Hand-over note after visits to three job shops and their tool dealer

They need a plain BT40 collet chuck tool holder for ER32 collets, to run drills, end mills and taps with 2 to 20 mm shanks on machining centres. They buy by the dozen. We plan for 20,000 a year at a works cost of 30 euros.

It must fit:
- Spindle and changer, MAS 403 BT40: 7:24 taper, 44.45 mm at the gauge plane, 65.4 mm long. The 63 mm flange lies 2 to 27 mm ahead of that plane, with the standard gripper groove and two 16.1 mm key slots.
- M16 pull stud, 17 mm pilot, 30 mm deep, pulled with 10 kN.
- ER32 collets, DIN 6499: 33 x 40 mm, 8 degrees a side, head cone 30 degrees a side, 3.6 mm groove. They close by 1 mm and then reach 32 mm behind the socket's 32 mm mouth.
- Users' spare M40 x 1.5 nuts, and their spanner for 50 mm nuts with six slots, 6 x 2.5 mm.

Targets:
- Tightening to 120 N m.
- 1,000 N sideways on a cutter, 50 mm ahead of the holder.
- A replacement cutter stands out as far as the last one, without measuring. This setting adjusts over 15 mm with the cutter in place.
- Undoing the nut frees the collet, without tapping.
- Run-out of 0.01 mm on a test pin.
- Balance G6.3 at 12,000 rpm.
- Coolant through the spindle at 20 bar.
- 100 tool changes a day for five years, among chips and coolant.
- At most 1.5 kg without stud, collet and cutter.
- At most 60 mm across ahead of the flange, to pass vice jaws.

We have turning, milling, gear cutting, spark erosion and grinding in house. Foundries, moulders, press shops, sintering houses, forges, cold headers, spring makers, platers and heat treaters are within reach.

---

**What the holder has to carry**

1. **Clamping load.** I size for 136 N m, 13% over the target. With friction of 0.12, the thread (19.5 mm radius) and the collet's cone (14.9 mm mean radius) give 136,000 / (0.24 + 2.70 + 3.58) = 21 kN of thrust. This is the largest axial force in the holder.

2. **Cutting load.** With the collet open, the front face stands up to 73 mm ahead of the gauge plane, so 1,000 N acts at 123 mm and gives 123 N m there. The drawbar's 10 kN on the taper's 22.2 mm radius resists 222 N m, so the taper stays seated.

**How far to stand out from the spindle**

3. **A short, one-piece body.** Its nose ends at 60 mm and the empty nut's face is at 68 mm. A 100 mm holder would reach deeper, but 32 mm more neck adds about 0.40 kg. That makes 1.7 kg against the 1.5 kg limit, and raises the moment to 155 N m.

4. **A 47 mm neck.** Carrying the 63 mm flange forward would be stiffer, but breaks the 60 mm limit. At 47 mm the neck stays inside the nut's outline. A 3.5 mm fillet joins it to the flange, and is 54 mm across at its foot. At the 37.7 mm thread relief over the socket, bending gives 80 N m / 3,820 mm³ = 21 MPa.

**A socket that must stay true and not burst**

5. **Socket.** It has a 32 mm mouth and 8 degrees a side, and runs 29 mm deep into a 25 mm chamber. The grinding wheel can run out there, and the chamber's floor lies 33.5 mm behind the mouth, 1.5 mm clear of the closed collet. Without friction the hoop force is 21 kN / tan 8° / 2π = 24 kN. Spread evenly over 29 mm, on the 3.1 mm wall near the mouth, that is about 270 MPa.

6. **Body steel.** 125,000 tool changes call for a hard skin, while the threads and nose need a tough core. I choose 20MnCr5 with a 0.8 mm case at 58 HRC. The three threads are painted to keep carbon out.

**Getting the collet in, and out again**

7. **Thread travel.** Closing the collet by 1 mm takes 0.5 / tan 8° = 3.6 mm of collet travel, plus 0.5 / tan 30° = 0.9 mm on the nut's cone. That is 4.4 mm, or three turns. With the collet open, at least 11 mm of thread is still engaged.

8. **An off-centre lip in the nut.** The lip must stand in the collet's groove to pull it out. A concentric lip with the same 1.45 mm hold would have a 30.1 mm bore, and the 33 mm head would have to close by 2.9 mm to pass. A 32.5 mm bore set 1.2 mm off centre lets a tilted collet hook in and click through. A separate extractor ring would also work, but adds a piece and a joint, so the cost aim decides for a lip cut from the solid.

9. **Weight of the lip.** The offset bore gives 10.2 g mm of unbalance. Four holes of 2 x 4.7 mm in the nut's rear face take back 10.0.

10. **Nut steel.** Under the spanner slots the wall is 2.25 mm at the thread relief. A 0.8 mm case from both sides would leave 0.65 mm of core, so I use 42CrMo4, hardened through to 52 HRC. If one slot took the whole torque, 5.7 kN on about 16 mm² of flank gives 360 MPa.

**Keeping the cutter's length**

11. **A stop screw behind the collet.** Continuing the stud's M16 thread forward would save a second thread size, but means tapping 92 mm deep. I use M22 x 1.5 instead, which passes the socket's 23.8 mm small end from the front. From its rear ledge until its shoulder is flush with the thread's mouth, the screw travels 20.5 mm.

12. **Spigot and key.** A 7.5 x 12 mm spigot enters collets closed on shanks of 8 mm and more. A 4.1 mm hexagon through it takes a 4 mm key from either end and passes the coolant, unless a plain shank rests on it. Such a shank would shut off the whole flow, so four 2 mm holes beside the spigot lead past it to the collet's slits. They lie within the 14 mm bore behind, so the rear ledge doesn't cover them. From the rear, the key goes through the stud's bore, or the stud comes out first if it is solid or its bore is too narrow.

13. **Holding the setting.** A lock nut would need a second tool deep inside the body. A nylon pellet in the screw's side, bitten by the body's thread, does it with one key.

**Making 20,000 a year**

- **Body:** forged. A 66 mm bar would weigh 3.4 kg a piece against about 2.2 kg for a billet, which saves some 24 tonnes of steel a year. The forging needs draft, round corners and stock on each face. It is then turned from both ends, slotted, drilled, carburised, blackened and ground on taper, rim, pilot and socket. A 44 mm undercut behind the flange clears the wheel.
- **Nut:** turned from bar. The lip is milled from the rear, and the slots have round ends and a 40 degree run-out. It is hardened and blackened, and the cone ground.
- **Stop screw:** cold-headed in 23MnB4, pierced, thread rolled, broached, drilled for the pellet and the coolant, hardened to 44 HRC and blackened. This suits the volume and cost better than turning.
- **Pellet:** cut from 3 mm PA6 rod.
- **Bought in:** forged blanks, headed screws, heat treatment, blackening and stock material, but no catalogue parts. The user adds stud, collet and cutter.

**Order of assembly**

1. Wash, demagnetise and oil the pieces.
2. Press the pellet into the stop screw.
3. Screw the stop into the body through the socket.
4. Check run-out with the nut, a test collet and a pin, then remove them.
5. Run the nut on by hand and pack.

**Check against the brief**

- Spindle, changer and stud sizes: met. The stud's thread reaches 32 mm deep. Its 10 kN pull is met too: over 20 mm of thread, counting half as steel, 10,000 / (π x 14 x 20 / 2) = 23 MPa of shear, against about 300 MPa at yield.
- ER32 collets: met on size, with a 32 mm mouth, 8 degrees a side and 1.5 mm free behind the closed collet.
- Spare nuts: M40 x 1.5 is met; to be tested on users' nuts, whose depths vary.
- 50 mm spanner: met, with six slots of 6 x 2.5 mm.
- Tightening to 120 N m: met by calculation at 136 N m, with 360 MPa at a slot flank and 270 MPa in the socket wall, against yield points of about 1,500 and 540 MPa. Friction of only 0.08 would raise the thrust to 31 kN and the wall to about 390 MPa, which still holds.
- Side load: met by calculation, with the taper seated. At the relief, 21 MPa of bending and, even at that low friction, at most 31 kN / 530 mm² = 58 MPa of clamping pull, tripled for the 0.5 mm corner, make about 240 MPa, against a fatigue strength of about 350 MPa in the core.
- Length stop: 20.5 mm of travel, met for shanks of 8 to 20 mm. From 6 to 8 mm it relies on a counterbore in the collet's tail: to be tested. Missed for shanks under 6 mm, which need a gauge. Before release, a second stop screw must be added for them, with a pin thinner than 2 mm in place of the spigot. It enters even the smallest closed collet, keeps the full travel and takes the key from the rear. It needs the same coolant holes. How so thin a pin is held, and what push from a cutter it bears, must still be worked out, and the model has only the first screw. The closing collet also draws the cutter back, so repeatability is to be tested.
- Collet release: to be tested.
- Run-out: to be tested.
- Balance: the limit is 6.3 / 1,257 x 1,300 g = 6.5 g mm. The nut's 0.2 and the stop's 2 leave room, but forged bodies vary, so each is balanced; to be tested.
- Coolant: met as a clear passage. A plain shank that rests on the stop closes the 4.1 mm hexagon, but the holes beside the spigot still give 4 x 3.14 = 12.6 mm², against the hexagon's 14.6. There are no seals, so it leaves through the collet's slits and not only at the cutter. At the deepest settings a 20 mm shank reaches into the stop's thread with only 0.2 mm to spare all round, so the flow past it has to be tested before release.
- Five years of changes: to be tested. The ground faces are bare steel and must be kept oiled.
- Mass: met, 1.3 kg.
- Width ahead of the flange: met, 54 mm at the foot of the neck's fillet and 50 mm at the nut.
- Cost: not costed, so the 30 euros aren't shown; blanks, machining and heat treatment must be priced before release. The forging, the one-piece nut, the headed screw and the lack of seals serve it.

The thinnest margin in clamping is in the nut. With a sharp-edged collet head closed by the full 1 mm, the lip is only 0.3 mm short of the body's nose. This gap must still be checked with socket, nut and collet at their tolerance limits.

design.py (build123d, millimetres) builds the pieces and their assembly, and ends with product, the parts list, where each made piece names the folder of its shop programs. Its other words: bodies: what moves as one, the first standing still; joins: how the copies of a body hold; joints: a tree, each at 0 in the pose drawn; holds_by: the pair that keeps a setting, or hand, or load; stops: copies that meet at the end of a range; order: each copy with the way it comes from, and how far; show: about six seconds of the product at work; stands: false if it is held, hung or bolted down; mounted: what a wall, door or bench holds; part_of: the larger machine; yearly: how many are made in a year; spec: the ratings, loads, sizes and flows of such a product.

FILE: design.py
"""BT40 ER32 collet chuck: body, clamping nut, and backstop screw with its locking pellet. The user adds collet and pull stud."""
from math import cos, radians, sin, tan

from build123d import *


EDGE = 0.5  # chamfer on edges that a hand meets
ROOT_R = 0.5  # radius in loaded inside corners, against cracks in the quench
PITCH = 1.5  # nose and backstop threads
RELIEF_W, RELIEF_CLEAR = 3.15, 0.5  # thread reliefs: width, and room on an inside thread's diameter

# Shank to MAS 403 BT40; z = 0 is the gauge plane
GAUGE_D, TAPER_L, TAPER = 44.45, 65.4, 7 / 24
TIP_D = GAUGE_D - TAPER_L * TAPER
UNDERCUT_D = 44  # run-out for the grinding wheel behind the flange
FLANGE_D, FLANGE_REAR, FLANGE_FRONT = 63, 2, 27
VEE_Z, VEE_W, VEE_D, VEE_ANGLE = 16.6, 10, 53, 30  # for the tool changer's gripper
VEE_ROOT_W = VEE_W - (FLANGE_D - VEE_D) * tan(radians(VEE_ANGLE))
KEY_W, KEY_FLOOR, KEY_END = 16.1, 22.6, 23  # slots for the spindle's two drive keys
BALANCE_D = 4.5  # balancing holes in the groove's root
BALANCE_DEPTH = 3
BALANCE_ANGLES = (138, 318)  # from a drive slot
PILOT_D, PILOT_L, PILOT_CHAMFER = 17, 9, 1  # seat of the MAS 403 pull stud
STUD_D, STUD_PITCH, STUD_L = 16, 2, 32  # M16 for the pull stud
COOLANT_D = STUD_D - STUD_PITCH  # through bore

# Nose to DIN 6499 ER32
NECK_D, NECK_END, NECK_FILLET, NECK_CHAMFER = 47, 40, 3.5, 0.8
NOSE_D, NOSE_END = 40, 60  # M40 x 1.5 under the nut
NOSE_RELIEF_D, NOSE_CHAMFER = 37.7, 1.2
SOCKET_D, SOCKET_ANGLE, SOCKET_CHAMFER = 32, 8, 0.3
SOCKET_END = 31
SOCKET_END_D = SOCKET_D - 2 * (NOSE_END - SOCKET_END) * tan(radians(SOCKET_ANGLE))
CHAMBER_D, CHAMBER_FLOOR = 25, 26.5  # room for the collet's tail and the grinding wheel
STOP_FLOOR = -8  # bottom of the backstop's thread

# Nut to DIN 6499 ER32; z = 0 is its rear face
# It closes a collet by 1 mm in three turns, and is then still 0.3 mm or more short of the nose.
NUT_D, NUT_L, NUT_CHAMFER = 50, 26, 1
FACE_D, BEVEL_ANGLE, BEVEL_BLEND = 41, 40, 1
BEVEL_Z = NUT_L - (NUT_D - FACE_D) / 2 * tan(radians(BEVEL_ANGLE))
SLOTS, SLOT_W, SLOT_FLOOR = 6, 6, 22.5  # for the ER32 spanner
SLOT_END, SLOT_RAMP = 13, 40  # where a slot's floor ends, and the slope at which it runs out
MOUTH_D, MOUTH_LAND, CONE_ANGLE = 27.5, 0.4, 30  # the cone presses on the collet's head
LIP_D, LIP_Z, LIP_T = 32.5, 18.4, 1.3  # extractor lip; the collet's 33 mm head clicks through it, and it stands free in the 3.6 mm groove
LIP_OFFSET = 1.2  # off centre, so that a tilted collet hooks in
RECESS_D, RECESS_W = 35.5, 2.1  # room for a rim up to 1.1 mm wide on the seated collet's head
NUT_HOLES, NUT_HOLE_STEP = 4, 15  # holes in the rear face that offset the weight of the lip's broad side
NUT_HOLE_D, NUT_HOLE_DEPTH, NUT_HOLE_R = 2, 4.7, 22.5
NUT_HOLE_START = 180 - (NUT_HOLES - 1) * NUT_HOLE_STEP / 2
CONE_Z = LIP_Z + LIP_T + RECESS_W
CONE_D = MOUTH_D + 2 * (NUT_L - MOUTH_LAND - CONE_Z) * tan(radians(CONE_ANGLE))

# Backstop screw, which sets how far a cutter with a shank of 6 to 20 mm stands out
STOP_D, STOP_L, STOP_CHAMFER = 22, 14, 1.2  # M22 x 1.5
SPIGOT_D, SPIGOT_L = 7.5, 12  # enters a collet of 8 mm or more, or the counterbore of a smaller one
SPIGOT_ROOT, SPIGOT_CHAMFER = 1, 0.3
STOP_FACE = STOP_L + SPIGOT_L
HEX_AF = 4.1  # right through the spigot, for a 4 mm key from either end and for the coolant
STOP_BORE, KEY_LEAD = 5, 1.5  # the key's way in from the rear, and its countersink
FLOW_HOLES, FLOW_HOLE_D, FLOW_HOLE_R = 4, 2, 5.9  # lead the coolant past a shank that rests on the spigot
PELLET_D, PELLET_L = 3, 4  # nylon pellet that keeps the backstop set
PELLET_HOLE, PELLET_SINK = 2.9, 5  # its flat-bottomed hole, countersunk to below the thread's root
PELLET_SEAT, PELLET_Z = 6.85, STOP_L / 2  # the body's thread crests bite 0.6 mm into its end

NUT_Z, STOP_Z = 42, 1  # rear faces of nut and backstop
BODY_TURN, NUT_TURN = 45, 235


def make_body():
    with BuildPart() as body:
        # Taper, flange, neck and nose
        with BuildSketch(Plane.XZ) as outside:
            Polygon((0, -TAPER_L), (TIP_D / 2, -TAPER_L), (GAUGE_D / 2, 0), (UNDERCUT_D / 2, 0),
                    (UNDERCUT_D / 2, FLANGE_REAR), (FLANGE_D / 2, FLANGE_REAR),
                    (FLANGE_D / 2, VEE_Z - VEE_W / 2), (VEE_D / 2, VEE_Z - VEE_ROOT_W / 2),
                    (VEE_D / 2, VEE_Z + VEE_ROOT_W / 2), (FLANGE_D / 2, VEE_Z + VEE_W / 2),
                    (FLANGE_D / 2, FLANGE_FRONT), (NECK_D / 2, FLANGE_FRONT), (NECK_D / 2, NECK_END),
                    (NOSE_RELIEF_D / 2, NECK_END), (NOSE_RELIEF_D / 2, NECK_END + RELIEF_W),
                    (NOSE_D / 2, NECK_END + RELIEF_W), (NOSE_D / 2, NOSE_END), (0, NOSE_END), align=None)
            fillet(corner(outside, NECK_D, FLANGE_FRONT), NECK_FILLET)
            fillet(corner(outside, UNDERCUT_D, FLANGE_REAR) + corner(outside, NOSE_RELIEF_D, NECK_END), ROOT_R)
            chamfer(corner(outside, NECK_D, NECK_END), NECK_CHAMFER)
            chamfer(corner(outside, NOSE_D, NOSE_END), NOSE_CHAMFER)
            for d, z in (TIP_D, -TAPER_L), (FLANGE_D, FLANGE_REAR), (FLANGE_D, FLANGE_FRONT):
                chamfer(corner(outside, d, z), EDGE)
        revolve(axis=Axis.Z)
        # Stud seat, coolant bore, backstop thread, chamber and collet socket
        with BuildSketch(Plane.XZ) as inside:
            relief_r = (STOP_D + RELIEF_CLEAR) / 2
            Polygon((0, -TAPER_L), (PILOT_D / 2, -TAPER_L), (PILOT_D / 2, PILOT_L - TAPER_L),
                    (STUD_D / 2, PILOT_L + EDGE - TAPER_L), (STUD_D / 2, STUD_L - TAPER_L),
                    (COOLANT_D / 2, STUD_L - TAPER_L), (COOLANT_D / 2, STOP_FLOOR),
                    (relief_r, STOP_FLOOR), (relief_r, STOP_FLOOR + RELIEF_W), (STOP_D / 2, STOP_FLOOR + RELIEF_W),
                    (STOP_D / 2, CHAMBER_FLOOR), (CHAMBER_D / 2, CHAMBER_FLOOR), (CHAMBER_D / 2, SOCKET_END),
                    (SOCKET_END_D / 2, SOCKET_END), (SOCKET_D / 2, NOSE_END), (0, NOSE_END), align=None)
            fillet(corner(inside, 2 * relief_r, STOP_FLOOR) + corner(inside, CHAMBER_D, CHAMBER_FLOOR), ROOT_R)
        revolve(axis=Axis.Z, mode=Mode.SUBTRACT)
        chamfer(rim(body, PILOT_D, -TAPER_L), PILOT_CHAMFER)
        chamfer(rim(body, STOP_D, CHAMBER_FLOOR), EDGE)
        chamfer(rim(body, SOCKET_D, NOSE_END), SOCKET_CHAMFER)
        # Drive slots, open to the rear
        with PolarLocations(KEY_FLOOR, 2):
            add(slot(KEY_W, KEY_END), mode=Mode.SUBTRACT)
        # Balancing holes
        for angle in BALANCE_ANGLES:
            with BuildSketch(Plane.YZ.rotated((0, 0, angle)).offset(VEE_D / 2 - BALANCE_DEPTH)):
                with Locations((0, VEE_Z)):
                    Circle(BALANCE_D / 2)
            extrude(amount=FLANGE_D / 2, mode=Mode.SUBTRACT)
    return body.part


def make_nut():
    with BuildPart() as nut:
        # Ring with bevel, cone, recess, lip, relief and thread
        with BuildSketch(Plane.XZ) as ring:
            relief_r = (NOSE_D + RELIEF_CLEAR) / 2
            Polygon((NOSE_D / 2, 0), (NUT_D / 2, 0), (NUT_D / 2, BEVEL_Z), (FACE_D / 2, NUT_L),
                    (MOUTH_D / 2, NUT_L), (MOUTH_D / 2, NUT_L - MOUTH_LAND), (CONE_D / 2, CONE_Z),
                    (RECESS_D / 2, CONE_Z), (RECESS_D / 2, LIP_Z + LIP_T), (MOUTH_D / 2, LIP_Z + LIP_T),
                    (MOUTH_D / 2, LIP_Z), (relief_r, LIP_Z), (relief_r, LIP_Z - RELIEF_W),
                    (NOSE_D / 2, LIP_Z - RELIEF_W), align=None)
            fillet(corner(ring, NUT_D, BEVEL_Z), BEVEL_BLEND)
            for d, z in (2 * relief_r, LIP_Z), (RECESS_D, LIP_Z + LIP_T), (RECESS_D, CONE_Z):
                fillet(corner(ring, d, z), ROOT_R)
            chamfer(corner(ring, NUT_D, 0), NUT_CHAMFER)
            chamfer(corner(ring, NOSE_D, 0), EDGE)
        revolve(axis=Axis.Z)
        # Eccentric bore of the lip
        with BuildSketch(Plane.XY.offset(LIP_Z)):
            with Locations((LIP_OFFSET, 0)):
                Circle(LIP_D / 2)
        extrude(amount=LIP_T + ROOT_R, mode=Mode.SUBTRACT)
        # Holes that balance it
        with PolarLocations(NUT_HOLE_R, NUT_HOLES, NUT_HOLE_START, NUT_HOLES * NUT_HOLE_STEP):
            Hole(NUT_HOLE_D / 2, NUT_HOLE_DEPTH)
        # Spanner slots, open to the front
        with Locations((0, 0, NUT_L)), PolarLocations(SLOT_FLOOR, SLOTS):
            add(slot(SLOT_W, NUT_L - SLOT_END, SLOT_RAMP), mode=Mode.SUBTRACT)
    return nut.part


def make_backstop():
    with BuildPart() as backstop:
        # Thread, spigot and rear bore
        with BuildSketch(Plane.XZ) as half:
            Polygon((STOP_BORE / 2, 0), (STOP_D / 2, 0), (STOP_D / 2, STOP_L), (SPIGOT_D / 2, STOP_L),
                    (SPIGOT_D / 2, STOP_FACE), (0, STOP_FACE), (0, STOP_L), (STOP_BORE / 2, STOP_L), align=None)
            chamfer(corner(half, STOP_D, 0) + corner(half, STOP_D, STOP_L), STOP_CHAMFER)
            chamfer(corner(half, SPIGOT_D, STOP_L), SPIGOT_ROOT)
            chamfer(corner(half, SPIGOT_D, STOP_FACE), SPIGOT_CHAMFER)
            chamfer(corner(half, STOP_BORE, 0), KEY_LEAD)
        revolve(axis=Axis.Z)
        # Hexagon
        with BuildSketch(Plane.XY.offset(STOP_L)):
            RegularPolygon(HEX_AF / 2, 6, major_radius=False)
        extrude(amount=SPIGOT_L, mode=Mode.SUBTRACT)
        # Coolant holes beside the spigot
        with BuildSketch(Plane.XY):
            with PolarLocations(FLOW_HOLE_R, FLOW_HOLES, 180 / FLOW_HOLES):
                Circle(FLOW_HOLE_D / 2)
        extrude(amount=STOP_L, mode=Mode.SUBTRACT)
        # Seat of the pellet
        with Locations(Plane.YZ.offset(STOP_D / 2) * Location((0, PELLET_Z))):
            CounterSinkHole(PELLET_HOLE / 2, PELLET_SINK / 2, STOP_D / 2 - PELLET_SEAT, counter_sink_angle=90)
    return backstop.part


def make_pellet():
    with BuildPart() as pellet:
        with BuildSketch(Plane.YZ):
            Circle(PELLET_D / 2)
        extrude(amount=PELLET_L)
    return pellet.part


def slot(width, reach, ramp=90):
    """The room of a round-ended slot along z. Its floor, x = 0, reaches so far each way, and its rear end rises at the ramp's angle."""
    with BuildPart(mode=Mode.PRIVATE) as room:
        with BuildSketch(Plane.YZ):
            SlotOverall(2 * reach, width, rotation=90)
        extrude(amount=width, dir=(sin(radians(ramp)), 0, -cos(radians(ramp))))
        fillet(room.edges().group_by(Axis.X)[0], ROOT_R)
    return room.part


def corner(sketch, d, z):
    """The corner of a half section at diameter d and height z."""
    return sketch.vertices().sort_by_distance((d / 2, z))[:1]


def rim(piece, d, z):
    """The round edge of diameter d at height z."""
    return piece.edges().filter_by(GeomType.CIRCLE).sort_by_distance((-d / 2, 0, z))[:1]


if __name__ == "__main__":
    lying = Location((0, 0, FLANGE_D / 2), (90, 0, 0))
    assembly = Compound(children=[
        lying * Location((0, 0, 0), BODY_TURN) * make_body(),  # Body-1
        lying * Location((0, 0, NUT_Z), NUT_TURN) * make_nut(),  # Nut-1
        lying * Location((0, 0, STOP_Z)) * make_backstop(),  # Backstop screw-1
        lying * Location((PELLET_SEAT, 0, STOP_Z + PELLET_Z)) * make_pellet(),  # Locking pellet-1
    ])


def thread(male, d, pitch, start, end):
    return {"male": male, "d": d, "pitch": pitch, "from": [0, 0, start], "to": [0, 0, end]}


PER_MM = 360 / PITCH  # degrees that nut and backstop turn for a millimetre
NUT_IN, NUT_OFF = (NOSE_END - LIP_Z - NUT_Z) * PER_MM, (NOSE_END - NUT_Z) * PER_MM
STOP_IN, STOP_OFF = (STOP_FLOOR - STOP_Z) * PER_MM, (CHAMBER_FLOOR - STOP_Z) * PER_MM
FRONT = [0, -1, 0]
SCREW = {"type": "screw", "on": "body", "at": [0, 0, FLANGE_D / 2], "axis": FRONT, "pitch": PITCH, "comes_out": True}

product = {
    "name": "BT40 ER32 collet chuck",
    "yearly": 20000,
    "pieces": {
        "Body": {"folder": "body", "material": "case-hardening steel 20MnCr5", "finish": "ground steel",
                 "threads": [thread(True, NOSE_D, PITCH, NECK_END + RELIEF_W, NOSE_END),
                             thread(False, STOP_D, PITCH, STOP_FLOOR + RELIEF_W, CHAMBER_FLOOR),
                             thread(False, STUD_D, STUD_PITCH, PILOT_L - TAPER_L, STUD_L - TAPER_L)]},
        "Nut": {"folder": "nut", "material": "alloy steel 42CrMo4", "finish": "blackened steel",
                "threads": [thread(False, NOSE_D, PITCH, 0, LIP_Z - RELIEF_W)]},
        "Backstop screw": {"folder": "backstop", "material": "bolt steel 23MnB4", "finish": "blackened steel",
                           "threads": [thread(True, STOP_D, PITCH, 0, STOP_L)]},
        "Locking pellet": {"folder": "pellet", "material": "PA6", "finish": "white plastic"},
    },
    "bodies": {"body": ["Body-1"], "nut": ["Nut-1"], "backstop": ["Backstop screw-1", "Locking pellet-1"]},
    "joins": [["Locking pellet-1", "Backstop screw-1", "press"]],
    "joints": [{"name": "clamp", "moves": "nut", "range": [NUT_IN, NUT_OFF], **SCREW},
               {"name": "length", "moves": "backstop", "range": [STOP_IN, STOP_OFF], **SCREW,
                "holds_by": ["Locking pellet-1", "Body-1"]}],
    "stops": [{"joint": "clamp", "at": NUT_IN, "between": ["Nut-1", "Body-1"]},
              {"joint": "length", "at": STOP_IN, "between": ["Backstop screw-1", "Body-1"]}],
    "order": [{"group": "backstop", "steps": [{"put": ["Backstop screw-1"]},
                                              {"put": ["Locking pellet-1"], "from": [1, 0, 0], "travel": PELLET_L + 1}]},
              {"put": ["Body-1"]},
              {"put": ["@backstop"], "from": FRONT, "travel": NOSE_END - STOP_Z + 1},
              {"put": ["Nut-1"], "from": FRONT, "travel": NOSE_END - NUT_Z + 1}],
    "show": [{"move": {"clamp": 7 * 360}, "seconds": 2.5},
             {"move": {"length": 2 * 360}, "seconds": 1},
             {"move": {"clamp": 0}, "seconds": 2.5}],
    "stands": False, "mounted": ["Body-1"], "part_of": "machining centre",
    "spec": {"size": [FLANGE_D, TAPER_L + NUT_Z + NUT_L, FLANGE_D], "grams": 1300, "mates": [["Body-1", "M16"]],
             "loads": [{"joint": "clamp", "newton_metres": 136},
                       {"on": "Nut-1", "newtons": 21000, "way": FRONT}],  # the collet's thrust at that torque
             "flows": [{"of": "cutting oil", "bar": 20, "bore": STOP_BORE - 1,
                        "in": [0, TAPER_L - 1, FLANGE_D / 2], "out": [0, -NOSE_END, FLANGE_D / 2]}]},
}
